Integrators who build robots for warehouses, inspection rounds and works transport need a ready-made base: a four-wheel-drive, four-wheel-steering mobile robot chassis. They bolt their own equipment on top and send it driving commands. It must run ahead, diagonally and sideways, and turn on the spot between racks. Floors are concrete and paved yards, with joints, ramps, dust and drips from above, which must not reach the electrics.

One person must be able to change the battery with the payload still in place. The chassis must also charge itself at an existing dock, whose two sprung contacts sit one above the other, 24 mm apart, with their midpoint 194.5 mm above the floor (48 V, 10 A).

It is a mid-priced product: cost matters, but not before sound running. The maker is a sheet-metal and machining shop with a small assembly crew. It can pay for a few simple forms, but not for large injection moulds or press tools.

| Need | Target or limit |
|---|---|
| Volume | 200 a year |
| Payload | 240 kg moving; 300 kg standing, spread along the top |
| Top speed | 1.5 m/s |
| Length × width × height | at most 1,400 × 900 × 620 mm |
| Circle swept in a spin | at most 1.6 m |
| Mass without payload | at most 130 kg |
| Clearance under the belly, loaded | at least 140 mm |
| Uneven floor | all wheels carry with one 20 mm high or low |
| Ramps, loaded | drive up 5°; park on 10° without power |
| Stop from top speed, loaded | within 0.5 m |
| Stop after front contact at 0.3 m/s | within 25 mm |
| Payload fixing | M6, over at least 850 mm of length |
| Payload supply | 12 V and 24 V, 15 A each |
| Running time | 4 h at 400 W average, 48 V |

**Design reasoning**

**What one wheel has to do**

I plan on 150 kg of chassis, more than the brief allows, so that the loads are safe. With 240 kg on top, each wheel carries 390 × 9.81 / 4 = 960 N. A 5° ramp pulls back with 333 N, and rolling at 2 % adds 76 N. On wheels of 127 mm radius that is 13 N m each. Parking on 10° means holding 664 N. Top speed is 1.5 / 0.127 = 11.8 rad/s, or 113 rpm.

**Battery low, payload on posts**

The battery could sit above the deck, but the frame that carries the payload stands there, and lifting it out upward means unloading the robot. I hang it in a bay between the axles, on slides, behind a side hatch. Two slide stages give 560 mm of travel, which brings the battery and its plug just past the shell.

The payload stands on two 970 mm extruded rails. They bear on turned bosses on two 30 × 30 × 1.5 mm steel beams, and posts take the load down to tubes welded along each axle plate. With 300 kg shared by the twelve bosses, 245 N each, a beam taken as simply supported by its inner posts sees 245 × (2 × 272 − 180) = 89 N m at its worst boss hole, where 1,070 mm³ of section is left: 83 MPa, against 235 for S235.

**A motor inside the wheel**

A servo and reducer beside the wheel would be simple to buy. Steered crosswise, though, a 60 mm unit swings under the belly, and at full bump its top stands at 127 + 28 + 30 = 185 mm, while the belly is at 172. So the motor goes into the hub: an outer-rotor unit with an air gap 125 mm across and 45 mm long. I count on 22 of its rated 24 N m, which asks about 20 kPa of magnetic shear, and the ramp needs 13 N m. Peak is 60 N m.

A spring-applied brake sits partly inside the stator's bore. Four of 32 N m hold 4 × 32 / 0.127 = 1,008 N, 1.5 times the pull on 10°. The hub is cast in A356, because 800 a year repay a simple die and a billet would mostly become chips.

**Steering past 90° with a cable inside**

Sideways travel needs 90° and a spin needs 60°. I allow ±95°, with limit switches at 99° and buffered stops at 104°. The steering axis passes through the tyre's middle, so driving forces do not steer the wheel. Scrubbing on the spot takes about 0.8 × 960 × 0.025 = 19 N m, with the tyre patch's mean radius assumed to be 25 mm.

A servo on top of the shaft would stand 185 mm above it and break through the cover. It would also block the cable. Instead the servo hangs in a keel between the wheels and drives by a 32:1 reducer and a 2:1 toothed belt: 0.64 × 64 = 41 N m before losses, which I rate at 30. At 60 N m peak the belt pulls 980 N; its pretension loads the reducer's output too, and the whole has to be worked out against the 1,500 N that this takes.

The shaft is hollow, so the wheel's 10 mm cable rises through its 18 mm bore and simply twists. Two opposed 32007 taper bearings carry it. Peak braking puts 472 N at the floor and, with the bearings' pressure centres about 42 mm apart, 472 × 389 / 42 = 4.4 kN on the lower one, roughly a tenth of its rating.

**Springing a wheel that turns**

Four rigid wheels on a stiff frame would leave one idle on any uneven floor. Each wheel therefore hangs on a milled 7075 swing arm, from a single 12 mm S355 leg, with a coil-over damper inboard. The pivot sits 137 mm up, so its boss swings 6 mm under the belly.

The spring gives 44 N/mm, or 87 at the wheel through a lever of 135 / 96. The payload lowers the body by 589 / 87 = 7 mm. That matters at the dock: the contacts are 18 mm tall, and the brushes stay within 3.5 mm of their middles, empty or loaded.

At full bump the spring pushes 2.0 kN and the wheel 3.1 kN. The spring wire reaches 1.272 × 8 × 2,012 × 36.5 / (π × 6.5³) = 866 MPa, so it must be oil-tempered, shot peened and preset, which the model doesn't specify yet. The leg bends at 247 N m / 1,150 mm³ = 214 MPa, against 355.

**Sheet, bar and four simple tools**

A frame of bolted aluminium profile needs no welding jig, but it brings many joints and still needs panels. Laser-cut steel, 1.2 and 1.5 mm thick, makes structure and enclosure together; the axle plates are 8 mm, to hold threads. They are drilled and tapped after welding, because welding would move the holes. Housings, shafts, axles and spacers are turned.

The shell is 3 mm ASA, vacuum formed over one raised form. That asks for 2.5° of lean and round corners. The casting die, the tyre mould and the rail's extrusion die are the other tools. Covers, hatches and trays are laser-cut 5052. Vent slots in the top cool the electrics, and a gutter under each row catches what falls through. The sides have no slots: they would add only a quarter to the slots' area, and let drips in where no gutter runs. The top's two covers meet in a 0.6 mm seam, so a strip is glued under it and bedded in soft sealant, from gutter to gutter.

**Current, contacts and stopping**

I buy the 48 V, 40 Ah battery, four two-axis drivers, the 12 V and 24 V converters, the safety controller and the switchgear. Every fuse and the main switch lie behind the right hatch. The dock's own voltage closes the charging relay, so a flat robot still charges, and a diode keeps the brass strips dead elsewhere.

The stop button and a front safety edge make the motors brake first; 0.7 s later, when even the gentlest stop is over, power and brakes drop. Peak torque gives 4 × 60 / 0.127 = 1,890 N, or 4.8 m/s².

The edge runs across the whole front, 756 mm, and is 60 mm deep. One only 12 mm deep could not give the 22 mm in which the robot stops, and would push what it touches. The 30 × 15 mm bar behind it bears 250 N at its very end with 250 × 288 / 900 = 80 MPa at its screw hole, against 240 for 6061-T6.

**Putting it together and opening it again**

The welded frame is coated first. Steering heads go onto the axle plates from above, then servos, belts and encoders. Forks with arms and dampers bolt on from below, and finished wheels push through the arms; a socket passes the spring to reach the axle nut. Power gear, battery and hatches follow, then the electronics plate, dock and bumper, harness, gutters, shell, covers and rails.

A wheel comes off with one nut and one plug. An open hatch hangs 10 mm above the floor when loaded.

**Verdict on each target**

- Volume: no tool is larger than the shell's form, but the crew's hours for 200 a year aren't shown and have to be worked out. Cost: not costed, and must be before release.
- Payload: 300 kg standing, spread, is met at 83 of 235 MPa in the beams. 240 kg moving stays open: full bump puts 6.8 kN on one arm-pivot bearing, over its static rating of 6.55, and loads each damper pin with 2.0 kN × 24 mm = 48 N m, near what its M8 screw can clamp. The pivots need stronger bearings and the pins thicker screws; then hard hits are to be tested.
- Speed: to be tested at 113 rpm loaded.
- Size: met, 1,318 × 756 × 550 mm, and 774 wide with the wheels crosswise, within 1,400 × 900 × 620.
- Spin: met, 1.56 of 1.6 m over the bumper's ends.
- Mass: missed. My estimate is 34 frame + 13 skin and bumper + 21 battery and tray + 9 electrics + 4 × 18.5 wheel stations = 151 kg. Steered, sprung and braked hub drives cost this. Will the buyer accept 151 kg?
- Clearance: met at the belly, 162 mm under the screw heads against 140. The swing arms hang to about 95 mm, so tall objects must not pass near the wheels; will the buyer accept that?
- Uneven floor: met with the full payload placed centrally, 2.7 + 7 = 9.7 mm of droop against 5; missed empty and under about 80 kg. The wheels droop only 2.7 mm when empty, which covers about 4 × 2.7 = 11 mm. I traded droop for a level dock height. Empty wheels must droop more than 20 / 4 = 5 mm, on softer springs and longer dampers; the dock contacts and an open hatch then sink more under load, so both heights must be reworked.
- Ramps: met by calculation, 13 of 22 N m driving and 1,008 against 664 N parked.
- Stop from top speed: 1.5² / (2 × 4.8) = 0.23 m plus reaction; to be tested. Sideways, with half the track 260 mm, this would tip a loaded robot whose centre of mass is above 260 × 9.81 / 4.8 = 531 mm; with only 100 kg on top it would brake at 1,890 / 250 = 7.6 m/s² and tip above 336 mm. The drivers' ramp therefore holds the sideways part of the braking to 3 m/s² at any load, which still stops it in 1.5² / (2 × 3) = 0.38 m plus reaction. A sideways start or reversal at full torque would tip it as well, so the same ramp bounds every driving command. It then tips above 260 × 9.81 / 3 = 850 mm on the level, and above 659 mm when it brakes sideways down a 5° ramp. The handbook limits the payload's centre of mass to 700 mm above the floor: with the chassis's own taken at 300 mm, the whole lies at (240 × 700 + 150 × 300) / 390 = 546 mm. If the power fails, the brakes alone slow a robot with 50 kg on top at 1,008 / 200 = 5.0 m/s²; it tips above 506 mm and lies at 400. Fully loaded, they take 1.5² / (2 × 2.6) = 0.43 m plus their closing time, which has to be worked out against the 0.5 m. The springs add some lean, so this too is to be tested.
- Front contact: about 22 mm estimated, with 5 until the edge trips, 8 in 25 ms of reaction and 0.3² / (2 × 4.8) = 9 of braking; to be tested. The edge yields 30 mm, half its depth, and leaves no part of the front bare. Faster travel needs a scanner on the payload.
- Fixing length: met, 970 mm against 850, in slots for M6 slot nuts, interrupted at six screws per rail.
- Payload supply: not shown. Converters and socket are rated at just 15 A, so their heat in the vented body has to be worked out.
- Running time: 1,920 Wh / 400 W = 4.8 h, met on capacity until the battery has aged to 83 %; the average draw is to be tested.
- Battery change: met on reach, though the battery is an 18 kg lift from about 0.3 m up, which has to be assessed for one person; if it is too much, the battery must be split in two; the slides at full travel are to be tested under it.
- Dock: met, empty and with a central payload, 3.5 mm off middle where the contacts reach 9; a load far to the rear lowers the contacts further, and how far back it may lie has to be worked out.
- Drips and dust: missed as drawn, and to be tested; the gutters catch what falls through the slots, and the strip closes the seam, but fine dust can enter with the air and by the gaps round deck and hatches. Every slot needs a filter mat that can be cleaned with the payload in place, and the gaps soft seals, with drains where the gutters empty; how warm the electrics then run is to be tested.

**Short droop, open gaps**

The longer droop, the springs' treatment, the stronger arm pivots and damper pins, and the mats, seals and drains, are not in the model that follows. They hold up its release, as do the costing and the buyer's word on the mass and on the low swing arms.

design.py (build123d, millimetres) builds the pieces and their assembly, and ends with product, the parts list, where each made piece names the folder of its shop programs. Its other words: bodies: what moves as one, the first standing still; joins: how the copies of a body hold; joints: a tree, each at 0 in the pose drawn; stops: copies that meet at the end of a range; loops: pins that close a linkage; couples: gears, screws, belts and cables; rolls: how it runs on the floor; springs: their two ends; cables: drawn only; order: each copy with the way it comes from, and how far; show: about six seconds of the product at work; along: threaded on before the wire is fixed; carries: the load of its use; yearly: how many are made in a year; spec: the ratings, loads, sizes and flows of such a product; drives: what moves each axis; tools: tool points with their payload. Part 1 of 4:

FILE: design.py
"""Four-wheel-drive, four-wheel-steering robot chassis. +Y is forward, +X its right side."""

import functools
import math

from build123d import *


def polar(radius, angle):
    return radius * math.cos(math.radians(angle)), radius * math.sin(math.radians(angle))


def ring(circle, count, first=0):
    return [polar(circle / 2, first + 360 * k / count) for k in range(count)]


def corners(x, y):
    return [(-x, -y), (x, -y), (-x, y), (x, y)]


# ---------------------------------------------------------------- sizes

# Running gear
TRACK, WHEELBASE, WHEEL_R = 520, 894, 127
AXLE_Y = WHEELBASE / 2
STEER_RANGE, STEER_SWITCH, STEER_STOP = 95, 99, 104
PAYLOAD_KG, TOP_SPEED = 240, 1500

# Holes
CLEAR = {3: 3.4, 4: 4.5, 5: 5.5, 6: 6.6, 8: 9, 12: 13}
PITCH = {3: 0.5, 4: 0.7, 5: 0.8, 6: 1, 8: 1.25, 12: 1.75}
CLINCH, STANDOFF = {4: 5.4, 5: 6.4}, {3: 4.2, 5: 7.1}  # holes for self-clinching nuts and standoffs
SINK = 2.24  # ISO 10642 head across, in diameters
LEAD_IN = 0.5
CUP_PRESS, BALL_PRESS = 0.03, 0.01  # seats of outer rings: N7 for tapered rollers, K7 for balls
JOURNAL_PLAY = 0.01  # inner rings, on which the load stands still, slide onto their shafts: g6
KEY_W, KEY_H, KEY_SEAT, AXLE_KEY, PULLEY_KEY = 8, 7, 4, 18, 28  # DIN 6885 A

# Lower body
SHEET, TUB_T, BRACKET = 1.5, 1.2, 2  # welded steel body, its tub and keels, and screwed aluminium brackets
BODY_W, BODY_L, BODY_CUT = 724, 1186, 85
BELLY_Z, BAND_Z, DECK_Z = 172, 292, 332
UNDER_DECK = DECK_Z - SHEET
BAY_L, ARCH_TOP = 608, 365
BOX_W, BOX_DEPTH, BOX_RELIEF = 352, 30, 3
BOX_WINDOW = (200, 270)  # width and top
KEEL_W, KEEL_L = 220, (BODY_L - BAY_L) / 2 - SHEET
FACE_W, FACE_T, FACE_STUDS = 294, 3, [(x, z) for x in (-130, 130) for z in (190, 275)]
DECK_WAYS = {"heavy": (275, -118), "light": (305, -118), "switch": (290, 100), "dock": (50, -570), "edge": (-50, 570)}  # cable ways
WAY_SIZE = (90, 15)
HEAD_WINDOW, HEAD_WINDOW_X = (150, 124, 45), 277  # under each steering head
BAY_WINDOW, BAY_WINDOWS = (210, 280, 20), corners(120, 158)  # lighten the deck inside the bay's walls
KEEL_WINDOW = (196, 170, 10)  # and over the keels, where the axle plate and its tubes lie on it
DECK_GAP = 3  # the deck closes the shell from below

# Upper frame
AXLE_PLATE = (712, 140, 8)
PLATE_Z = DECK_Z + AXLE_PLATE[2]
MOTOR_WINDOW, PLATE_WINDOW, PLATE_WINDOW_X, PLATE_CUT = (370, 84), (70, 110), 157, 40
TUBE, TUBE_WALL, TUBE_R, CROSS_L = 30, 1.5, 3, 630
TUBE_Y = [s * AXLE_Y + t * (AXLE_PLATE[1] + TUBE) / 2 for s in (-1, 1) for t in (-1, 1)]
BEAM_TOP, BEAM_L = 526, 2 * TUBE_Y[-1] + TUBE
POST_L, POST_VENT = BEAM_TOP - DECK_Z - 2 * TUBE, 4
STRAP, STRAP_Y, STRAP_SCREW = (572, 16, 4), (-530, 0, 530), 277
BOSS_D, BOSS_PILOT, BOSS_PILOT_L = 20, 12, 6
STAY_T, STAY_W, STAY_FOOT, STAY_H, STAY_PAD, STAY_X, STAY_Y = 3, 30, 35, 28, 18, 215, 275

# Shell
SHELL_W, SHELL_L, SHELL_R, SHELL_WALL = 756, 1248, 122, 3
CREASE_R, SHELL_EDGE, RECESS_R = 20, 14, 9
RIM_Z, CREASE_Z, SHELL_TOP = 333, 433, 533
TOP_W, TOP_L, TOP_R = 646, 1118, 67
DRAFT = 2.5  # the lower band leans in to leave the forming tool
LEAN = math.tan(math.radians(DRAFT))
CREASE_IN = (CREASE_Z - RIM_Z) * LEAN
SHOULDER = ((SHELL_W - TOP_W) / 2 - CREASE_IN) / (SHELL_TOP - CREASE_Z)
SCOOP_DEPTH, SCOOP_LOW, SCOOP_HIGH, SCOOP_FLANK = 10, 183, 276, 1.6  # side recess: half lengths at the crease and at the top
NICHE_DEPTH, NICHE_W = 12, 316
TOP_OPENING = (530, 1030, 30)
LIGHT_Z, LIGHT_BAR, LIGHT_DOTS = 384, (184, 9), [(-134, 5), (-112, 8), (112, 8), (134, 5)]
LENS, LENS_SCREW, LIGHT_GAP = (310, 24, 8), 148, 4
LIGHT_BOARD, PCB = (306, 20), 1.6
LIGHT_PLUG = (-123, 0)

# Top
COVER_T, COVER_IN, COVER_WAY = 2, 9, 10
COVER_TOP = SHELL_TOP + COVER_T
COVER_SCREWS = [(s * STRAP_SCREW, y) for s in (-1, 1) for y in STRAP_Y]
VENT_X, VENT_OUT, VENT_W = 219, 258, 8
VENT_ROWS, VENT_LONG, VENT_MID = (235, 265, 295, 325), (343, 484), (128, 145)
VENT_TIP, VENT_TIP_W = 425, 14  # the long slots widen from here to their ends
SEAM_Y, SEAM = 310, 0.6
SEAM_STRIP = (TOP_OPENING[0] - 6, 20, COVER_T)  # closes the seam from gutter to gutter, between two rows of slots
GUTTER_X, GUTTER_DEPTH, GUTTER_L, GUTTER_T, GUTTER_SCREW = (182, 203, 271), 11, 1090, 1, 191  # flange's edge and both walls
LID, LID_Y, LID_LAP = (250, 160), -270, 20
LID_SCREWS = corners(LID[0] / 2 - 9, LID[1] / 2 - 9)
RAIL_X, RAIL_L, RAIL_W, RAIL_H = 162, 970, 30, 15
RAIL_SCREWS, RAIL_SEAT, RAIL_BORE = (-450, -270, -90, 90, 270, 450), 4.5, 11.5
RAIL_SLOT = [(4.1, 15), (4.1, 12.8), (8.2, 12.8), (8.2, 9.5), (4.2, 5.5)]  # slot 8 of the 30 series
RAIL_CORE = (10.5, 4.2, 4.2)

# Interface panel
PANEL, PANEL_Z, PANEL_FRAME = (280, 80, 2), 398, 5
PANEL_SCREWS = [*corners(133, 34), (0, -34), (0, 34), *corners(125, 22)]
PANEL_WINDOW = (-106, 118, 28)
SOCKET_AT, POWER_AT, STOP_AT, DISPLAY_AT, PORT_AT = (-83, -2), (-36, -2), (6, 0), (70, -5), (107, 18)
SOCKET_HOLE, BUTTON_HOLE, PORT_HOLE, DISPLAY_HOLE = 22, 22, 12, (37, 24)  # buttons to IEC 60947-5-1
DISPLAY = (64, 32)
PANEL_WAYS = [(SOCKET_AT, 44), (POWER_AT, 34), (STOP_AT, 34), (DISPLAY_AT, 48), (PORT_AT, 22)]  # holes in the shell behind the fittings
SOCKET_SCREWS = corners(12, 12)

# Dock contacts and bumper
STRIP, STRIP_Z, STRIP_SCREW, STRIP_SUNK = (116, 18, 4), (186, 210), 51, 2
BLOCK, BLOCK_Z = (132, 60, 10), 203
BLOCK_SCREWS, BLOCK_BORE, BLOCK_SEAT = [(x, 226) for x in (-30, 0, 30)], 8, 4  # the heads lie 2 under the block's face
TERMINAL_SLEEVE, TERMINAL_FLANGE, TERMINAL_Z = 7, 9, -6
BUMPER, BUMPER_Z, BUMPER_GAP, BUMPER_SCREW, EDGE_DEPTH = (SHELL_W, 30, 15), 207, 11, 90, 60  # the edge yields by half its depth
EDGE_WAY = 8

# Hatches
HATCH_LOW, HATCH_HIGH, HATCH_T, HATCH_GAP = 189, 243, 1.5, 2
HATCH_Z = (179, 331.5)
HATCH_OUT = 0.5  # the hatch stands out by this, to leave room for the coats at deck, hinge and cams
HINGE_OUT = 1.5
HINGE_X, HINGE_Z, HINGE_L, HINGE_SCREWS, HINGE_LEAF = BODY_W / 2 + HATCH_OUT + HINGE_OUT, BELLY_Z + TUB_T + 1, 368, (-140, 0, 140), 15
HATCH_SWING, HATCH_LIP = 180, 11.5  # the lip closes the gap under the shell
LATCH_Y, LATCH_Z, LATCH_STUDS, LATCH_HOLE = 156, 258, (-24, -48), 16
CAM_L, CAM_W, CAM_T, CAM_IN, SPINDLE = 70, 24, 5, SHEET + HATCH_OUT + 0.1, 8
SPINDLE_L = CAM_T - 0.4  # the square ends inside the cam, so that the screw clamps it
CAM_RISE, CAM_RAMP, HATCH_STOP_Y, PAD_SQUEEZE = 2, 30, 228, 0.4  # the ramp draws the hatch onto two rubber pads

# Battery bay
BATTERY, BATTERY_X = (460, 286, 128), -90
BATTERY_SCREWS = [(-100, 24), (100, 24)]  # in the tray's lip, as y and height
TRAY, TRAY_Z, TRAY_LIP = (BATTERY[0] + 2 * BRACKET, 300, 54), 194, 40
SLIDE, SLIDE_Z, SLIDE_SCREWS, SLIDE_STAGE = (500, 13, 45), 224, (-200, 0, 200), 280  # two stages bring the battery and its plug out past the shell
SLIDE_FOOT, SLIDE_BOLTS, SLIDE_BOLT_IN, FLOOR_SLOT = 36, (-215, 215), 24, 8
RIB, RIB_WAY = (600, 30, 12), 14  # three ribs carry slides and socket from wall to wall
RIB_TOP = BELLY_Z + TUB_T + RIB[2]
POWER_X, POWER_W, POWER_H, POWER_FOOT, POWER_BOLT = 180, 380, 126, 40, 26
POWER_UNITS = {  # y, z, half screw pitch; those ahead of the socket stand upright
    "Fuse block": (-118, 252, 64), "Battery socket": (0, 250, 36), "Main fuse": (66, 255, 42), "Main switch": (122, 250, 38), "Release switch": (172, 255, 26)}
POLE_D, POLES, RELAY_AT = 8, [(10, 0), (-10, 0)], (37, -10)

# Steering head
CROWN_Z, FORK_T, CROWN_R, CROWN_TAIL = 308, 12, 40, (60, 80, 22)
FLANGE_Z = CROWN_Z + FORK_T
SHAFT_FLANGE, CROWN_PILOT, CROWN_SCREWS = (74, 13), 30, ring(56, 6, 30)
CROWN_DOWEL, DOWEL_D = (-28, 0), 6
CROWN_MOUTH = 2  # chamfer where the wheel's cable turns up into the shaft
SEAL_Z, LOWER_Z, UPPER_Z, TAPER_W = 336, 344, 374, 18
TAPER_BORE, TAPER_D = 35, 62  # 32007 X
HOUSING_D, HOUSING_FLANGE, HOUSING_T, HOUSING_SCREWS = 76, 110, 10, ring(93, 6)
PULLEY_Z = UPPER_Z + TAPER_W
PULLEY_BORE, PULLEY_W, PULLEY_HUB, BELT_W = 30, 26, 4, 20
NUT_Z = PULLEY_Z + PULLEY_HUB + PULLEY_W
BELT_Z = NUT_Z - PULLEY_W / 2
SHAFT_KEY_Z, SHAFT_BORE, SHAFT_TIP, SHAFT_TOP = PULLEY_Z + PULLEY_KEY / 2, 18, 25, 468
BELT_PITCH, BIG_TEETH, SMALL_TEETH, BELT_CENTRES, REDUCER_RATIO = 8, 48, 24, 213.8, 32  # HTD 720-8M
REDUCER_Z, REDUCER_L, SERVO_L, SERVO_SQUARE, REDUCER_PILOT, REDUCER_SCREWS = 385, 80, 105, 60, 50, ring(70, 4, 45)
HAT_T, HAT_L, HAT_W, HAT_SPAN, HAT_SCREWS, HAT_SLOT = 3, 80, 80, 136, corners(28, 56), 8
JACK, JACK_GAP, JACK_SCREW = (12, 20, 20), 12, 30  # its screw pushes the motor bracket along, and so tensions the belt
JACK_AT = (BELT_CENTRES - HAT_L / 2 - JACK_GAP - JACK[0] / 2, (HAT_W + HAT_T) / 2)
ENCODER_Z, ENCODER_SCREWS = 436, [(0, -23), (0, 23)]
BRIDGE_W, BRIDGE_U, BRIDGE_FOOT, BRIDGE_NOSE, BRIDGE_SCREWS = 60, -71, -95, 30, [(-86, -16), (-86, 16)]
STOP_R, STOP_D, BUFFER_D, STOP_Z, SWITCH_Z = 66, 12, 20, CROWN_Z, FLANGE_Z + 1
STOP_PINS = [polar(STOP_R, s * (STEER_STOP + math.degrees(math.asin((CROWN_R + BUFFER_D / 2) / STOP_R)))) for s in (-1, 1)]
SWITCHES = [polar(STOP_R, s * (STEER_SWITCH + math.degrees(math.asin(CROWN_R / STOP_R)))) for s in (-1, 1)]

# Suspension. u runs inboard from the tyre's middle, v from the steering axis toward the middle of the robot.
LEG_U, ARM_U, ARM_T, DAMPER_U = 40, 54, 20, 98
PIVOT, LOW_EYE, HIGH_EYE = (96, 137), (-54, 109), (0, 282)  # the pivot's hub swings under the belly; a socket passes the spring to the axle nut
PIVOT_BOSS, ARM_BOSS, ARM_TAIL, LEG_BOSS, LUG_R = 29, 24, 14, 24, 16
ARM_TOOLING = (50, 0)  # a hole to hold the arm by while its outline is milled
PIVOT_D, PIVOT_SEAT, PIVOT_HUB, PIVOT_L, PIVOT_HEAD = 25, 47, 56, 58, (32, 2.5)  # a sealed 6005 at each end of the hub
PIVOT_TAP, PIVOT_RELIEF = 38, 10  # the thread starts deep in the pin, so that its screw can stretch
SHIM_T, PIVOT_SPACER_D = ARM_U - LEG_U - FORK_T, 31.5
CLIP_AT, CLIP_POST, CLIP_REACH, CLIP_R, CLIP_TILT = (45, 240), 40, 17, 10, 15  # holds the wheel's socket on the leg, facing the arm's pivot
WHEEL_CABLE, WHEEL_PLUG = 10, (16, 30)  # the plug passes the axle nut, the arm and the steering shaft
WHEEL_LOOP, LOOP_RISE, LOOP_BEND = [(122, 0, WHEEL_R), (131, 55, 138)], 19, 3.5  # the lead's slack for the spring's travel; its bends in diameters
EYE_BORE, EYE_W, DAMPER_OUT, DAMPER_IN = 14, 16, 185, 140
DAMPER_L = math.dist(LOW_EYE, HIGH_EYE)
# 44 N/mm, or 87 at the wheel: the payload lowers the charging strips by 7, of their 18.
SPRING_D, SPRING_WIRE, SPRING_COILS, SPRING_FOOT, SPRING_L, SPRING_FREE = 43, 6.5, 8.5, 24, 130, 134.5
ARM_L = math.dist(PIVOT, (0, WHEEL_R))
ARM_SLOPE = math.degrees(math.atan2(PIVOT[1] - WHEEL_R, PIVOT[0]))
ARM_EYE = polar(math.dist(LOW_EYE, (0, WHEEL_R)), math.degrees(math.atan2(LOW_EYE[1] - WHEEL_R, LOW_EYE[0])) - ARM_SLOPE)
SLEEVE_L = DAMPER_U + EYE_W / 2 + 0.2 - ARM_U - ARM_T

# Wheel, along its axle with +z outboard
TYRE_W, BEAD, RIM_R, LIP_R, TYRE_SHOULDER = 69, 33, 77, 80, 24
TYRE_HOLES, HOLE_RINGS, SIPES = 40, [(98, 9), (86.5, 6)], 20
HUB_FACE, DISH, HUB_BOSS, HUB_CAP, HUB_BUTTON = 36, (70, 33.5), (50, 48), (25, 53.5), (11, 55)
ROTOR_R, GAP_R, STATOR_BORE, STACK = 69, 62.5, 88, (-22, 23)
OUTER_BEARING_Z, INNER_BEARING_Z, BEARING_W = 36, -36, 12  # 6004 and 6005
COVER_FACE, COVER_STEP, COVER_END, COVER_BOSS, HUB_SCREWS = -37, -28, -46, -20, ring(146, 6)
CARRIER_T, CARRIER_SEAT, CARRIER_HUB, BRAKE_Z = 20, 28, 44, 2
AXLE_D, AXLE_END, AXLE_BORE, AXLE_WASHER, LEAD_Z = 25, -91, 12, 3.4, -16.5
BORE_GROOVE, SHAFT_GROOVE = (49.5, 1.85), (26.6, 1.6)  # diameter and width for rings DIN 472 47 and DIN 471 28
FLOAT = 0.5  # the cover's bearing alone locates the wheel; the hub's bearing slides on the axle and the brake's rotor on its pins by this much
AXLE_COLLAR, LEAD_WAY, CARRIER_WAY, SEAL_W = 32, 10, 6, 7
BRAKE_SCREWS, BRAKE_PINS, BRAKE_LEAD = corners(30, 16), ring(54, 3), (-19, -27)
HEAD_SCREWS, LEAD_CLIP = [(-10, -31), (10, -31)], (-10, 28)

# Electrics
MOUNT, MOUNT_Z = (520, 620, 2.5), UNDER_DECK + 10
MOUNT_TOP = MOUNT_Z + MOUNT[2]
MOUNT_SCREWS = [(x, y) for x in (-245, 245) for y in (-295, 125, -125, 295)]
DRIVER, DRIVER_AT = (150, 100, 36), corners(175, 215)
UNITS = {  # place and size on the electronics plate
    "Converter 12 V": ((-185, -60), (130, 74, 32)),
    "Converter 24 V": ((-185, 60), (130, 74, 32)),
    "Logic converter": ((0, -110), (84, 44, 22)),
    "Safety controller": ((20, 0), (130, 100, 34)),
    "Contactor": ((190, 55), (80, 56, 58)),
    "Charge relay": ((190, -55), (64, 36, 36)),
    "Brake chopper": ((0, 150), (130, 50, 26)),
    "Receiver": ((0, 250), (70, 36, 16)),
}
UNIT_EAR = 6
BOARD, BOARD_AT, BOARD_Z = (120, 90), (0, -215), MOUNT_Z + 12
BOARD_SCREWS = corners(55, 40)
BOARD_PLUGS = {"supply": (-40, 37), "contactor": (-20, 37), "left light": (10, 37), "right light": (24, 37), "dock": (40, 37),
               "safety": (-32, -37), "lamp": (-4, -37), "receiver": (16, -37), "can rear": (36, -37), "can front": (51, 0)}

# Turned sections as (radius, z), from the bottom up


def stepped(start, *steps, bore=False, edge=LEAD_IN):
    """A stepped shaft or bore from (diameter, end z) pairs, its outside corners chamfered."""
    way = -1 if bore else 1
    sizes = [None, *(d for d, _ in steps), None]
    points, z = [], start
    for k, (d, end) in enumerate(steps):
        low, high = (other is None or way * (d - other) > 2 * edge for other in (sizes[k], sizes[k + 2]))
        points += [(d / 2 - way * edge, z), (d / 2, z + edge)] if low else [(d / 2, z)]
        ramp = edge if abs((sizes[k + 2] or 0) - d) < 0.1 else 0  # leads onto a press seat
        points += [(d / 2, end - edge), (d / 2 - way * edge, end)] if high else [(d / 2, end - ramp)]
        z = end
    return points


BOSS_SECTION = stepped(-BOSS_PILOT_L, (BOSS_PILOT - 0.2, 0), (BOSS_D, SHELL_TOP - BEAM_TOP)), stepped(-BOSS_PILOT_L, (6, SHELL_TOP - BEAM_TOP), bore=True, edge=0.3)
HOUSING_SECTION = (stepped(SEAL_Z - 1, (HOUSING_D, PLATE_Z), (HOUSING_FLANGE, PLATE_Z + HOUSING_T), (HOUSING_D, PULLEY_Z)),
                   stepped(SEAL_Z - 1, (TAPER_D - CUP_PRESS, LOWER_Z + TAPER_W), (55, UPPER_Z), (TAPER_D - CUP_PRESS, PULLEY_Z), bore=True))
SHAFT_THREAD = (NUT_Z - 1, NUT_Z + 10)  # M30 x 1.5
SEAL_LAND, CONE_SEAT = (45, LOWER_Z), (TAPER_BORE - JOURNAL_PLAY, PULLEY_Z - 2)
SHAFT_SECTION = (stepped(FLANGE_Z - 6, (CROWN_PILOT - 0.04, FLANGE_Z), (SHAFT_FLANGE[0], FLANGE_Z + SHAFT_FLANGE[1]), SEAL_LAND, CONE_SEAT,
                         (PULLEY_BORE, SHAFT_THREAD[1]), (SHAFT_TIP, SHAFT_TOP)),
                 [(SHAFT_BORE / 2 + 2, FLANGE_Z - 6), (SHAFT_BORE / 2, FLANGE_Z - 4), (SHAFT_BORE / 2, SHAFT_TOP - 1), (SHAFT_BORE / 2 + 1, SHAFT_TOP)])
# Faced to suit each pair of bearings, the spacer sets their preload; the locknut then clamps cones and pulley hard.
CONE_SPACER_SECTION = stepped(LOWER_Z + TAPER_W, (42, UPPER_Z), edge=0.3), stepped(LOWER_Z + TAPER_W, (TAPER_BORE + 0.2, UPPER_Z), bore=True, edge=0.3)
PIVOT_END = FORK_T + SHIM_T + PIVOT_L - 1.5  # the pin ends short of the washer, which so clamps the inner rings
PIVOT_SECTION = (stepped(-PIVOT_HEAD[1], (PIVOT_HEAD[0], 0), (PIVOT_D + 0.04, FORK_T), (PIVOT_D - JOURNAL_PLAY, PIVOT_END)),
                 stepped(-PIVOT_HEAD[1], (12 - PITCH[12], PIVOT_END - PIVOT_TAP), (12, PIVOT_END - PIVOT_RELIEF), (CLEAR[12], PIVOT_END),
                         bore=True, edge=0.5))
PIVOT_SPACER_SECTION = stepped(BEARING_W, (PIVOT_SPACER_D, PIVOT_L - BEARING_W), edge=0.3), stepped(BEARING_W, (PIVOT_D + 0.2, PIVOT_L - BEARING_W), bore=True, edge=0.3)
PIVOT_GROOVES = (BEARING_W + 0.1, PIVOT_L - BEARING_W - 0.1 - BORE_GROOVE[1])
TERMINAL_SECTION = (stepped(TERMINAL_Z, (TERMINAL_FLANGE, -0.1), (TERMINAL_SLEEVE, BLOCK[2] - STRIP_SUNK), edge=0.2),
                    stepped(TERMINAL_Z, (4.2, BLOCK[2] - STRIP_SUNK), bore=True, edge=0.2))
SLEEVE_SECTION = stepped(0, (20, SLEEVE_L - EYE_W - 0.4), (EYE_BORE - 0.06, SLEEVE_L), edge=0.3), stepped(0, (8.3, SLEEVE_L), bore=True, edge=0.3)
SPACER_SECTION = stepped(-ARM_U, (38, COVER_END - 2), (30, INNER_BEARING_Z)), stepped(-ARM_U, (AXLE_D + 0.1, INNER_BEARING_Z), bore=True)
BUMPER_SPACER_SECTION = stepped(0, (16, BUMPER_GAP)), stepped(0, (CLEAR[6], BUMPER_GAP), bore=True, edge=0.3)
AXLE_THREAD = (AXLE_END, 1 - ARM_U - ARM_T)  # M20 x 1.5
AXLE_RELIEF = (17.6, 3)
AXLE_SECTION = (stepped(AXLE_END, (20, AXLE_THREAD[1] - AXLE_RELIEF[1]), (AXLE_RELIEF[0], AXLE_THREAD[1]), (AXLE_D - JOURNAL_PLAY, INNER_BEARING_Z + BEARING_W),
                        (AXLE_COLLAR, -CARRIER_T / 2), (CARRIER_SEAT + 0.06, CARRIER_T / 2 + 4), (AXLE_D, OUTER_BEARING_Z - FLOAT),
                        (20 - JOURNAL_PLAY, OUTER_BEARING_Z + BEARING_W)),
                [(AXLE_BORE / 2 + 1, AXLE_END), (AXLE_BORE / 2, AXLE_END + 1), (AXLE_BORE / 2, LEAD_Z + 5), (0, LEAD_Z + 7.2), (0, OUTER_BEARING_Z + BEARING_W)])
AXLE_KEYS = (0, -ARM_U - ARM_T / 2 + 1)
CARRIER_SECTION = (stepped(-CARRIER_T / 2, (STATOR_BORE - 0.06, BRAKE_Z), (CARRIER_HUB, CARRIER_T / 2)),
                   stepped(-CARRIER_T / 2, (CARRIER_SEAT, CARRIER_T / 2), bore=True))
COVER_GROOVE = (ROTOR_R - 1.2, -BEAD + 1.5, 2)  # root radius, start and width for the O-ring
COVER_SECTION = (stepped(COVER_END, (58, COVER_FACE), (2 * LIP_R, -BEAD), (2 * ROTOR_R - 0.04, COVER_STEP), (58, COVER_BOSS)),
                 stepped(COVER_END, (42, COVER_END + SEAL_W), (39, INNER_BEARING_Z), (47 - BALL_PRESS, COVER_BOSS), bore=True))
HUB_SECTION = ([(RIM_R - 1, -BEAD), (RIM_R, 1 - BEAD), (RIM_R, BEAD), (LIP_R - 0.5, BEAD), (LIP_R, BEAD + 0.5), (LIP_R, HUB_FACE - 0.5), (LIP_R - 0.5, HUB_FACE),
                (DISH[0] + 1.5, HUB_FACE), DISH, (HUB_BOSS[0] + 3, DISH[1]), (HUB_BOSS[0] + 1.5, HUB_FACE), (HUB_BOSS[0], HUB_FACE), (HUB_BOSS[0], HUB_BOSS[1] - 2),
                (HUB_BOSS[0] - 2, HUB_BOSS[1]),
                (HUB_CAP[0], HUB_BOSS[1]), (HUB_CAP[0], HUB_CAP[1] - 1), (HUB_CAP[0] - 1, HUB_CAP[1]), (HUB_BUTTON[0], HUB_CAP[1]),
                (HUB_BUTTON[0], HUB_BUTTON[1] - 0.5), (HUB_BUTTON[0] - 0.5, HUB_BUTTON[1]), (0, HUB_BUTTON[1])],
               stepped(-BEAD, (2 * ROTOR_R, STACK[1]), (126, 29), (90, OUTER_BEARING_Z), (42 - BALL_PRESS, OUTER_BEARING_Z + BEARING_W), (34, 49.5),
                       bore=True)[:-2] + [(17, 49.5), (0, 49.5)])

# ---------------------------------------------------------------- sketches and features that recur

ON_BASE = (Align.CENTER, Align.CENTER, Align.MIN)
HANGING = (Align.CENTER, Align.CENTER, Align.MAX)


def turned(outside, inside=None):
    """Half section of a turned piece."""
    inside = inside or [(0, outside[0][1]), (0, outside[-1][1])]
    with BuildSketch(Plane.XZ) as section:
        Polygon(*outside, *reversed(inside), align=None)
    return section.sketch


def folded(line, thickness, plane):
    """Section of a folded sheet about its middle line; the inside radius is one thickness."""
    points = [Vector(p) for p in line]
    ways = [(b - a).normalized() for a, b in zip(points, points[1:])]
    normals = [Vector(-w.Y, w.X) for w in ways]
    mitres = [normals[0], *((a + b) / (1 + a.dot(b)) for a, b in zip(normals, normals[1:])), normals[-1]]
    sides = {s: [p + m * (s * thickness / 2) for p, m in zip(points, mitres)] for s in (1, -1)}
    with BuildSketch(plane) as section:
        Polygon(*sides[-1], *reversed(sides[1]), align=None)
        for k, (a, b) in enumerate(zip(ways, ways[1:]), 1):
            for s in (1, -1):
                fillet(section.vertices().sort_by_distance(sides[s][k])[0], thickness * (1 if s * a.cross(b).Z > 0 else 2))
    return section.sketch


def slotted(line, width, plane=Plane.XY):
    """A slot with round ends along a line of points."""
    with BuildSketch(plane) as slot:
        for a, b in zip(line, line[1:]):
            with Locations(((a[0] + b[0]) / 2, (a[1] + b[1]) / 2)):
                SlotCenterToCenter(math.dist(a, b), width, rotation=math.degrees(math.atan2(b[1] - a[1], b[0] - a[0])))
    return slot.sketch


def belted(*circles):
    """The outline stretched round circles (x, y, radius), given anticlockwise."""
    touch = []
    for (x0, y0, r0), (x1, y1, r1) in zip(circles, circles[1:] + circles[:1]):
        turn = math.degrees(math.atan2(y1 - y0, x1 - x0) - math.acos((r0 - r1) / math.hypot(x1 - x0, y1 - y0)))
        touch += [Vector(x0, y0) + Vector(polar(r0, turn)), Vector(x1, y1) + Vector(polar(r1, turn))]
    with BuildSketch() as outline:
        with BuildLine():
            for k in range(0, len(touch), 2):
                run = Line(touch[k], touch[k + 1])
                if (touch[k + 1] - touch[(k + 2) % len(touch)]).length > 1e-6:
                    TangentArc(touch[k + 1], touch[(k + 2) % len(touch)], tangent=run % 1)
        make_face()
    return outline.sketch


def blind_tap(d, depth):
    """A tapped blind hole, down from the origin, with its core hole three pitches deeper."""
    core, end = (d - PITCH[d]) / 2, depth + 3 * PITCH[d]
    with BuildPart() as hole:
        revolve(turned([(core, -end), (core, -depth), (d / 2, -depth), (d / 2, 0)]), Axis.Z)
    return hole.part


def keyseat(shaft, z, length):
    """The seat of a parallel key in the +X side of a shaft."""
    with BuildPart() as seat:
        with BuildSketch(Plane.YZ.offset(shaft / 2 - KEY_SEAT)):
            with Locations((0, z)):
                SlotOverall(length, KEY_W, rotation=90)
        extrude(amount=KEY_H)
    return seat.part


def keyway_top(bore):
    return bore / 2 + KEY_H - KEY_SEAT + 0.3


def keyway(bore):
    with BuildSketch() as way:
        Rectangle(keyway_top(bore), KEY_W, align=(Align.MIN, Align.CENTER))
    return way.sketch


def mouths(part, d):
    """The circular edges of that diameter."""
    return [e for e in part.edges().filter_by(GeomType.CIRCLE) if abs(2 * e.radius - d) < 1e-3]


def sharp_edges(part):
    normals = {}
    for face in part.faces():
        for edge in face.edges():
            normals.setdefault(edge, []).append(face.normal_at(edge @ 0.5))
    return [edge for edge, found in normals.items() if found[0].get_angle(found[-1]) > 3]


def hatch_edge(z):
    return HATCH_LOW + (HATCH_HIGH - HATCH_LOW) * (z - BELLY_Z) / (UNDER_DECK - BELLY_Z)


# ---------------------------------------------------------------- welded frame


WAY_PLACES = [Pos(x, y) * Rot(0, 0, 90 if abs(y) < BAY_L / 2 else 0) for x, y in DECK_WAYS.values()]


def make_deck():
    inset = SHELL_WALL + DECK_GAP
    with BuildPart() as deck:
        with BuildSketch():
            RectangleRounded(SHELL_W - 2 * inset, SHELL_L - 2 * inset, SHELL_R - inset)
            with Locations((0, -SHELL_L / 2)):
                Trapezoid(NICHE_W + 2 * (NICHE_DEPTH + inset + DECK_GAP), NICHE_DEPTH + inset, 45, align=(Align.CENTER, Align.MIN), mode=Mode.SUBTRACT)
            with Locations((-SHELL_W / 2, 0), (SHELL_W / 2, 0)):  # the hatches shut just clear of these edges
                Rectangle(SHELL_W - BODY_W + HATCH_T, 2 * HATCH_HIGH, mode=Mode.SUBTRACT)
            with Locations(corners(HEAD_WINDOW_X, AXLE_Y)):
                RectangleRounded(*HEAD_WINDOW, mode=Mode.SUBTRACT)
            with Locations((0, -AXLE_Y), (0, AXLE_Y)):
                RectangleRounded(KEEL_W - 2 * TUB_T, MOTOR_WINDOW[1], 4, mode=Mode.SUBTRACT)
                RectangleRounded(*KEEL_WINDOW, mode=Mode.SUBTRACT)
            with Locations(WAY_PLACES):
                SlotOverall(*WAY_SIZE, mode=Mode.SUBTRACT)
            with Locations(BAY_WINDOWS):
                RectangleRounded(*BAY_WINDOW, mode=Mode.SUBTRACT)
            with Locations(MOUNT_SCREWS):
                Circle(STANDOFF[5] / 2, mode=Mode.SUBTRACT)
        extrude(amount=SHEET)
    return deck.part


SLIDE_Y = TRAY[1] / 2 + SLIDE[1]
RIB_X, RIB_BOLT = (*(BATTERY_X + x for x in SLIDE_BOLTS), POWER_X + POWER_BOLT), SLIDE_Y - SLIDE_BOLT_IN
RIB_BOLTS = [(x, s * RIB_BOLT) for s in (-1, 1) for x in RIB_X[:2]] + [(RIB_X[2], s * RIB_BOLT) for s in (-1, 1)]
HINGE_BOLTS = [(s * (HINGE_X - HINGE_LEAF), y) for s in (-1, 1) for y in HINGE_SCREWS]


def make_floor_rib():
    """Closes to a box on the tub's floor; the slides are set in its slots"""
    long, wide, high = RIB
    y, top = (wide - SHEET) / 2, high - SHEET / 2
    with BuildPart() as rib:
        extrude(folded([(-y, 0), (-y, top), (y, top), (y, 0)], SHEET, Plane.YZ), long / 2, both=True)
        with BuildSketch():
            with Locations((-RIB_BOLT, 0), (RIB_BOLT, 0)):
                SlotOverall(FLOOR_SLOT, 6)
        extrude(amount=high, mode=Mode.SUBTRACT)
    return rib.part


def make_bay_tub():
    y, high = (BAY_L - TUB_T) / 2, UNDER_DECK - BELLY_Z
    with BuildPart() as tub:
        extrude(folded([(-y, high), (-y, TUB_T / 2), (y, TUB_T / 2), (y, high)], TUB_T, Plane.YZ), BODY_W / 2 - SHEET, both=True)
        with BuildSketch():  # the hinges are set in slots, and a driver reaches the screws in the ribs
            with Locations(HINGE_BOLTS):
                SlotOverall(FLOOR_SLOT, CLEAR[5])
            with Locations(RIB_BOLTS):
                Circle(RIB_WAY / 2)
        extrude(amount=TUB_T, mode=Mode.SUBTRACT)
        with BuildSketch(Plane.XZ):  # windows into the keels
            with Locations((0, high / 2 + 4)):
                RectangleRounded(KEEL_W - 30, high - 44, 15)
        extrude(amount=BAY_L, both=True, mode=Mode.SUBTRACT)
    return tub.part


def make_side_skirt():
    end = BODY_L / 2 - BODY_CUT - 1
    with BuildPart() as skirt:
        with BuildSketch():
            Polygon((HATCH_LOW, BELLY_Z), (BAY_L / 2 + 1, BELLY_Z), (ARCH_TOP, BAND_Z), (end, BAND_Z), (end, UNDER_DECK), (HATCH_HIGH, UNDER_DECK), align=None)
        extrude(amount=SHEET / 2, both=True)
    return skirt.part


def make_end_panel():
    """Band with cut corners and the box under it; the outer face is z = 0."""
    mid, x, box = -SHEET / 2, BODY_W / 2 - BODY_CUT - 0.4, (BOX_W - SHEET) / 2
    wing = BODY_CUT - 1
    level = lambda z: Plane((0, z, 0), x_dir=(1, 0, 0), z_dir=(0, -1, 0))
    with BuildPart() as panel:
        extrude(folded([(-x - wing, mid - wing), (-x, mid), (x, mid), (x + wing, mid - wing)], SHEET, level(BAND_Z)), UNDER_DECK - BAND_Z, dir=(0, 1, 0))
        extrude(folded([(-box, -BOX_DEPTH), (-box, mid), (box, mid), (box, -BOX_DEPTH)], SHEET, level(BELLY_Z)), BAND_Z - BELLY_Z - BOX_RELIEF, dir=(0, 1, 0))
        with Locations((0, BAND_Z - BOX_RELIEF / 2, mid)):
            Box(BOX_W - 6 * SHEET, BOX_RELIEF, SHEET)
        with BuildSketch():
            with Locations((0, BELLY_Z)):
                RectangleRounded(BOX_WINDOW[0], 2 * (BOX_WINDOW[1] - BELLY_Z), 10)
            with Locations(FACE_STUDS):
                Circle(CLEAR[5] / 2)
        extrude(amount=-SHEET, mode=Mode.SUBTRACT)
    return panel.part


def make_keel():
    """Houses two steering servos and braces the end box"""
    x, high = (KEEL_W - TUB_T) / 2, UNDER_DECK - BELLY_Z
    with BuildPart() as keel:
        extrude(folded([(-x, high), (-x, TUB_T / 2), (x, TUB_T / 2), (x, high)], TUB_T, Plane.XZ), KEEL_L, dir=(0, 1, 0))
        with Locations((0, KEEL_L / 2)):  # drain
            Hole(4)
    return keel.part


def both_heads(points):
    """Points of a steering head, on both ends of an axle plate."""
    return [(s * (TRACK / 2 - u), v) for s in (-1, 1) for u, v in points]


AXLE_TAPS = {8: both_heads(HOUSING_SCREWS), 6: both_heads([(BELT_CENTRES + u, v) for u, v in HAT_SCREWS]), 5: both_heads(BRIDGE_SCREWS)}


def make_axle_plate():
    """Carries both steering heads and servos of one axle"""
    with BuildPart() as plate:
        with BuildSketch() as outline:
            Rectangle(*AXLE_PLATE[:2])
            chamfer(outline.vertices(), PLATE_CUT)
            RectangleRounded(*MOTOR_WINDOW, 6, mode=Mode.SUBTRACT)
            with Locations((-PLATE_WINDOW_X, 0), (PLATE_WINDOW_X, 0)):
                RectangleRounded(*PLATE_WINDOW, 12, mode=Mode.SUBTRACT)
        extrude(amount=AXLE_PLATE[2])
        for d, points in ((HOUSING_D + 0.4, [(0, 0)]), (STOP_D + 0.2, STOP_PINS), (8, SWITCHES)):
            with Locations(both_heads(points)):
                Hole(d / 2)
        for d, points in AXLE_TAPS.items():
            with Locations(points):
                Hole(d / 2)
    return plate.part


def make_jack_block():
    with BuildPart() as block:
        Box(*JACK)
        with Locations(Plane.YZ):
            Hole(6 / 2)
    return block.part


def box_tube(length):
    with BuildPart() as tube:
        with BuildSketch():
            RectangleRounded(TUBE, TUBE, TUBE_R)
            RectangleRounded(TUBE - 2 * TUBE_WALL, TUBE - 2 * TUBE_WALL, TUBE_R - TUBE_WALL, mode=Mode.SUBTRACT)
        extrude(amount=length / 2, both=True)
    return tube.part


def make_cross_tube():
    return box_tube(CROSS_L)


def make_post():
    with BuildPart() as post:
        add(box_tube(POST_L))
        with Locations(Plane.YZ.offset(TUBE / 2)):  # weld vent
            Hole(POST_VENT / 2, 2 * TUBE_WALL)
    return post.part


def make_top_beam():
    with BuildPart() as beam:
        add(box_tube(BEAM_L))
        with Locations(Plane.YZ.offset(TUBE / 2)):
            with Locations([(0, y) for y in RAIL_SCREWS]):
                Hole(BOSS_PILOT / 2, 2 * TUBE_WALL)
    return beam.part


def make_cross_strap():
    with BuildPart() as strap:
        Box(*STRAP, align=ON_BASE)
        with Locations((-STRAP_SCREW, 0), (STRAP_SCREW, 0)):
            Hole(4 / 2)
        with Locations([(s * GUTTER_SCREW, 0, STRAP[2]) for s in (-1, 1)]):
            CounterSinkHole(CLEAR[4] / 2, SINK * 4 / 2, counter_sink_angle=90)
    return strap.part


def lathe_piece(section):
    with BuildPart() as piece:
        revolve(turned(*section), Axis.Z)
    return piece.part


def make_rail_boss():
    return lathe_piece(BOSS_SECTION)


def make_shell_stay():
    """Steadies the shell's rim, or stops a hatch; the pad's face is x = 0"""
    with BuildPart() as stay:
        extrude(folded([(-STAY_FOOT, STAY_T / 2), (-STAY_T / 2, STAY_T / 2), (-STAY_T / 2, STAY_H)], STAY_T, Plane.XZ), STAY_W / 2, both=True)
    return stay.part


# ---------------------------------------------------------------- shell and top


def scoop_floor(z):
    return SHELL_W / 2 - CREASE_IN - SCOOP_DEPTH - SHOULDER * (z - CREASE_Z)


def scoop_half(z):
    return SCOOP_LOW + (SCOOP_HIGH - SCOOP_LOW) * (z - CREASE_Z) / (SHELL_TOP - CREASE_Z)


def scoop_plan(z, wall=0, reach=40):
    x, y = scoop_floor(z) - wall * math.hypot(1, SHOULDER), scoop_half(z) + 0.78 * wall
    return [(x, -y), (x + reach, -y - SCOOP_FLANK * reach), (x + reach, y + SCOOP_FLANK * reach), (x, y)]


@functools.cache
def shell_body(wall=0, skirt=0):
    """The shell as a solid, or with wall the room inside it; a skirt runs on below the rim."""
    tuck, drop = 0.56 * wall, 0.29 * wall
    with BuildPart() as body:
        for z, inset in ((RIM_Z - skirt, wall - LEAN * skirt), (CREASE_Z - drop, wall + CREASE_IN)):
            with BuildSketch(Plane.XY.offset(z)):
                RectangleRounded(SHELL_W - 2 * inset, SHELL_L - 2 * inset, SHELL_R - inset)
        with BuildSketch(Plane.XY.offset(SHELL_TOP - wall)):
            RectangleRounded(TOP_W - 2 * tuck, TOP_L - 2 * tuck, TOP_R - tuck)
        loft(ruled=True)
        fillet([e for e in body.edges() if e.bounding_box().size.Z < 0.01 and abs(e.center().Z - CREASE_Z) < 2], CREASE_R - wall)
        for side in (0, 180):
            for z in (LIGHT_Z + 10, SHELL_TOP + 10):
                with BuildSketch(Plane.XY.offset(z).rotated((0, 0, side))) as plan:
                    Polygon(*scoop_plan(z, wall), align=None)
                    fillet(plan.vertices().group_by(Axis.X)[0], RECESS_R + wall)
            loft(ruled=True, mode=Mode.SUBTRACT)
        for z in (RIM_Z - skirt - 10, SHELL_TOP):
            x, y = NICHE_W / 2 + 0.41 * wall, NICHE_DEPTH + wall + LEAN * (z - RIM_Z) - SHELL_L / 2
            with BuildSketch(Plane.XY.offset(z)) as plan:
                Polygon((-x, y), (-x - 30, y - 30), (x + 30, y - 30), (x, y), align=None)
                fillet(plan.vertices().group_by(Axis.Y)[-1], RECESS_R + wall)
        loft(ruled=True, mode=Mode.SUBTRACT)
        fillet([e for e in sharp_edges(body.part) if e.center().Z > RIM_Z + 1], SHELL_EDGE - wall)
    return body.part


def light_windows(play=0):
    with BuildSketch() as windows:
        SlotOverall(LIGHT_BAR[0] - play, LIGHT_BAR[1] - play)
        for y, d in LIGHT_DOTS:
            with Locations((y, 0)):
                Circle((d - play) / 2)
    return windows.sketch


SIDE_CUTS = [Plane((s * (SHELL_W / 2 - LEAN * (LIGHT_Z - RIM_Z)), 0, LIGHT_Z), (0, s, 0), (s, 0, 0)) for s in (-1, 1)]
NICHE_FACE = Plane((0, NICHE_DEPTH + LEAN * (PANEL_Z - RIM_Z) - SHELL_L / 2, PANEL_Z), (1, 0, 0), (0, -1, LEAN))


def make_shell():
    with BuildPart() as shell:
        add(shell_body())
        add(shell_body(SHELL_WALL), mode=Mode.SUBTRACT)
        with BuildSketch(Plane.XY.offset(SHELL_TOP)):
            RectangleRounded(*TOP_OPENING)
            with Locations(COVER_SCREWS):  # oversize, so that the plastic can grow
                Circle(COVER_WAY / 2)
        extrude(amount=-2 * SHELL_WALL, mode=Mode.SUBTRACT)
        with BuildSketch(*SIDE_CUTS):
            add(light_windows())
        extrude(amount=60, both=True, mode=Mode.SUBTRACT)
        with BuildSketch(NICHE_FACE):
            for place, d in PANEL_WAYS + [(place, CLEAR[4]) for place in PANEL_SCREWS]:
                with Locations(place):
                    Circle(d / 2)
        extrude(amount=20, both=True, mode=Mode.SUBTRACT)
    return shell.part


def vent_lines():
    """Middle lines of the top's vent slots."""
    lines = []
    for s in (-1, 1):
        lines.append([(s * VENT_OUT, -VENT_MID[1]), (s * VENT_X, -VENT_MID[0]), (s * VENT_X, VENT_MID[0]), (s * VENT_OUT, VENT_MID[1])])
        lines.append([(s * (VENT_X + 17), 0), (s * VENT_OUT, 0)])
        for t in (-1, 1):
            lines.append([(s * VENT_X, t * y) for y in VENT_LONG])
            lines += [[(s * x, t * y), (s * (x + 12), t * y)] for y in VENT_ROWS for x in (VENT_X - 3, VENT_OUT - 12)]
    return lines


RAIL_BOLTS = [(s * RAIL_X, y) for s in (-1, 1) for y in RAIL_SCREWS]


def top_panel(start, end):
    """The part of the top's outline, with its slots and holes, between two places along the robot."""
    with BuildSketch() as panel:
        RectangleRounded(TOP_W - 2 * COVER_IN, TOP_L - 2 * COVER_IN, TOP_R - COVER_IN)
        for s in (-1, 1):
            Polygon(*[(s * (x - COVER_IN), s * y) for x, y in scoop_plan(SHELL_TOP)], align=None, mode=Mode.SUBTRACT)
        for line in vent_lines():
            add(slotted(line, VENT_W), mode=Mode.SUBTRACT)
        with Locations(corners(VENT_X + (VENT_TIP_W - VENT_W) / 2 - 1, (VENT_TIP + VENT_LONG[1] + VENT_W) / 2)):
            RectangleRounded(VENT_TIP_W, VENT_LONG[1] + VENT_W - VENT_TIP, 3, mode=Mode.SUBTRACT)
        for d, points in ((8, RAIL_BOLTS), (CLEAR[4], COVER_SCREWS)):
            with Locations(points):
                Circle(d / 2, mode=Mode.SUBTRACT)
        with Locations((0, (start + end) / 2)):
            Rectangle(TOP_W, end - start, mode=Mode.INTERSECT)
    return panel.sketch


def make_top_cover():
    with BuildPart() as cover:
        with BuildSketch():
            add(top_panel(-TOP_L / 2, SEAM_Y - SEAM / 2))
            with Locations((0, LID_Y)):
                RectangleRounded(LID[0] - 2 * LID_LAP, LID[1] - 2 * LID_LAP, 10, mode=Mode.SUBTRACT)
                with Locations(LID_SCREWS):
                    Circle(CLINCH[4] / 2, mode=Mode.SUBTRACT)
        extrude(amount=COVER_T)
    return cover.part


def make_nose_cover():
    with BuildPart() as cover:
        extrude(top_panel(SEAM_Y + SEAM / 2, TOP_L / 2), COVER_T, dir=(0, 0, 1))
    return cover.part


def make_seam_strip():
    """Glued under the top cover; the nose cover beds on its free half in soft sealant"""
    with BuildPart() as strip:
        Box(*SEAM_STRIP, align=HANGING)
    return strip.part


def make_gutter():
    """Catches what falls through the slots and sheds it beyond the axles; air passes over its walls. Its flange's top is z = 0"""
    edge, inner, outer = GUTTER_X
    top = -GUTTER_T / 2
    with BuildPart() as gutter:
        extrude(folded([(edge, top), (inner, top), (inner, top - GUTTER_DEPTH), (outer, top - GUTTER_DEPTH), (outer, -2)], GUTTER_T, Plane.XZ), GUTTER_L / 2, both=True)
        with Locations([(GUTTER_SCREW, y) for y in STRAP_Y]):
            Hole(CLINCH[4] / 2)
    return gutter.part


def make_service_lid():
    with BuildPart() as lid:
        with BuildSketch():
            RectangleRounded(*LID, 5)
        extrude(amount=COVER_T)
        with Locations(LID_SCREWS):
            Hole(CLEAR[4] / 2)
    return lid.part


def rail_section():
    with BuildSketch() as section:
        RectangleRounded(RAIL_W, RAIL_H, 1.5, align=(Align.CENTER, Align.MIN))
        Polygon(*reversed(RAIL_SLOT), *[(-x, y) for x, y in RAIL_SLOT], align=None, mode=Mode.SUBTRACT)
        with Locations([(s * RAIL_CORE[0], RAIL_CORE[1]) for s in (-1, 1)]):
            Circle(RAIL_CORE[2] / 2, mode=Mode.SUBTRACT)
    return section.sketch


def make_rail():
    with BuildPart() as rail:
        extrude(Plane.YZ * rail_section(), RAIL_L / 2, both=True)
        with Locations([(x, 0, RAIL_H) for x in RAIL_SCREWS]):
            CounterBoreHole(CLEAR[6] / 2, RAIL_BORE / 2, RAIL_H - RAIL_SEAT)
    return rail.part


def make_interface_plate():
    with BuildPart() as plate:
        with BuildSketch():
            RectangleRounded(*PANEL[:2], 3)
            for at, d in ((SOCKET_AT, SOCKET_HOLE), (POWER_AT, BUTTON_HOLE), (STOP_AT, BUTTON_HOLE), (PORT_AT, PORT_HOLE)):
                with Locations(at):
                    Circle((d + 0.4) / 2, mode=Mode.SUBTRACT)
            with Locations(DISPLAY_AT):
                Rectangle(*DISPLAY_HOLE, mode=Mode.SUBTRACT)
            with Locations(PANEL_SCREWS + [(SOCKET_AT[0] + x, SOCKET_AT[1] + y) for x, y in SOCKET_SCREWS]):
                Circle(CLEAR[3] / 2, mode=Mode.SUBTRACT)
        extrude(amount=PANEL[2])
    return plate.part


def make_panel_frame():
    """Tapped frame behind the shell's wall"""
    left, right, high = PANEL_WINDOW
    with BuildPart() as plate:
        with BuildSketch():
            RectangleRounded(PANEL[0] + 4, PANEL[1] + 4, 3)
            with Locations(((left + right) / 2, 0)):
                RectangleRounded(right - left, 2 * high, 4, mode=Mode.SUBTRACT)
            with Locations(PANEL_SCREWS):
                Circle(3 / 2, mode=Mode.SUBTRACT)
        extrude(amount=PANEL_FRAME)
    return plate.part


LENS_PLAY = 0.8


def make_light_lens():
    with BuildPart() as lens:
        Box(*LENS, align=HANGING)
        extrude(light_windows(LENS_PLAY), SHELL_WALL)
        with Locations((-LENS_SCREW, 0), (LENS_SCREW, 0)):
            Hole(3 / 2)
    return lens.part


def circuit_board(size, screws):
    with BuildPart() as board:
        Box(*size, PCB, align=ON_BASE)
        with Locations(screws):
            Hole(3.2 / 2)
    return board.part


def make_light_board():
    return circuit_board(LIGHT_BOARD, [(-LENS_SCREW, 0), (LENS_SCREW, 0)])


# ---------------------------------------------------------------- hatches, dock contacts, bumper


def make_hatch():
    low, top = HATCH_Z
    high, mid = top - 3 * HATCH_T, HATCH_T / 2
    with BuildPart() as hatch:
        with BuildSketch() as outline:
            Polygon(*[(s * (hatch_edge(z) - HATCH_GAP), z) for s, z in ((-1, low), (1, low), (1, high), (-1, high))], align=None)
            fillet(outline.vertices().group_by(Axis.Y)[0], 2)
            with Locations((-LATCH_Y, LATCH_Z), (LATCH_Y, LATCH_Z)):
                Circle((LATCH_HOLE + 0.4) / 2, mode=Mode.SUBTRACT)
                with Locations([(0, z) for z in LATCH_STUDS]):
                    Circle(CLEAR[4] / 2, mode=Mode.SUBTRACT)
        extrude(amount=HATCH_T)
        extrude(folded([(high, mid), (top - mid, mid), (top - mid, HATCH_LIP)], HATCH_T, Plane.YZ), hatch_edge(high) - HATCH_GAP, both=True)
    return hatch.part


def cam_outline():
    return belted((0, 0, CAM_W / 2), (CAM_L - 6, 0, 6))


def make_latch_cam():
    """Turns behind the side skirt, and climbs onto it by its ramp"""
    with BuildPart() as cam:
        extrude(cam_outline(), CAM_T - CAM_RISE, dir=(0, 0, 1))
        extrude(cam.faces().sort_by(Axis.Z)[-1], CAM_RISE, taper=90 - CAM_RAMP)
        Box(SPINDLE + 0.2, SPINDLE + 0.2, CAM_T, align=ON_BASE, mode=Mode.SUBTRACT)
    return cam.part


def face_plate(holes, slots=()):
    with BuildPart() as plate:
        with BuildSketch():
            with Locations((0, BELLY_Z)):
                RectangleRounded(FACE_W, UNDER_DECK - BELLY_Z - 1, 2, align=(Align.CENTER, Align.MIN))
            for d, points in [(5, FACE_STUDS), *holes]:
                with Locations(points):
                    Circle(d / 2, mode=Mode.SUBTRACT)
            for line in slots:  # keep the live screws and terminals 4 mm off the metal
                add(slotted(line, TERMINAL_FLANGE + 8), mode=Mode.SUBTRACT)
        extrude(amount=FACE_T)
    return plate.part

STRIP_BOLTS = [(s * STRIP_SCREW, z) for z in STRIP_Z for s in (-1, 1)]


def make_dock_plate():
    return face_plate([(CLEAR[4], BLOCK_SCREWS)], [STRIP_BOLTS[:2], STRIP_BOLTS[2:]])


def make_bumper_plate():
    return face_plate([(CLEAR[6], [(-BUMPER_SCREW, BUMPER_Z), (BUMPER_SCREW, BUMPER_Z)]), (EDGE_WAY, [(0, BUMPER_Z)])])


def make_insulator():
    with BuildPart() as block:
        with Locations((0, BLOCK_Z)):
            Box(*BLOCK, align=ON_BASE)
        with Locations([(0, z, BLOCK[2]) for z in STRIP_Z]):
            Box(BLOCK[0], STRIP[1] + 0.4, STRIP_SUNK, align=HANGING, mode=Mode.SUBTRACT)
        with Locations([(x, z, BLOCK[2]) for x, z in BLOCK_SCREWS]):
            CounterBoreHole(CLEAR[4] / 2, BLOCK_BORE / 2, BLOCK[2] - BLOCK_SEAT)
        for d, points in ((CLEAR[4], STRIP_BOLTS[::2]), (TERMINAL_SLEEVE + 0.3, STRIP_BOLTS[1::2])):
            with Locations(points):
                Hole(d / 2)
    return block.part


def make_terminal_sleeve():
    """Carries the current and the screw's force from the strip to its terminal, past the plastic"""
    return lathe_piece(TERMINAL_SECTION)


def make_charging_strip():
    with BuildPart() as strip:
        Box(*STRIP, align=ON_BASE)
        with Locations([(s * STRIP_SCREW, 0, STRIP[2]) for s in (-1, 1)]):
            CounterSinkHole(CLEAR[4] / 2, SINK * 4 / 2, counter_sink_angle=90)
    return strip.part


def make_bumper_bar():
    with BuildPart() as bar:
        Box(*BUMPER, align=ON_BASE)
        with Locations((-BUMPER_SCREW, 0), (0, 0), (BUMPER_SCREW, 0)):  # two threads and the lead's way
            Hole(6 / 2)
    return bar.part


def make_bumper_spacer():
    return lathe_piece(BUMPER_SPACER_SECTION)


# ---------------------------------------------------------------- battery bay and electrics


def make_battery_tray():
    """The battery is lowered into it, and two thumb screws draw it against the lip."""
    x, y, relief = (TRAY[0] - BRACKET) / 2, (TRAY[1] - BRACKET) / 2, 3 * BRACKET
    with BuildPart() as tray:
        extrude(folded([(-y, TRAY[2]), (-y, BRACKET / 2), (y, BRACKET / 2), (y, TRAY[2])], BRACKET, Plane.YZ), TRAY[0] / 2 - relief, both=True)
        extrude(folded([(-x, TRAY_LIP), (-x, BRACKET / 2), (0, BRACKET / 2)], BRACKET, Plane.XZ), TRAY[1] / 2 - relief, both=True)
        with BuildSketch():
            RectangleRounded(340, 200, 20)
        extrude(amount=BRACKET, mode=Mode.SUBTRACT)
        with Locations(Plane.YZ):
            with Locations(BATTERY_SCREWS):
                Hole(CLEAR[6] / 2)
        with Locations(Plane.XZ):
            with Locations([(x, SLIDE_Z - TRAY_Z) for x in SLIDE_SCREWS]):
                Hole(CLEAR[4] / 2)
    return tray.part
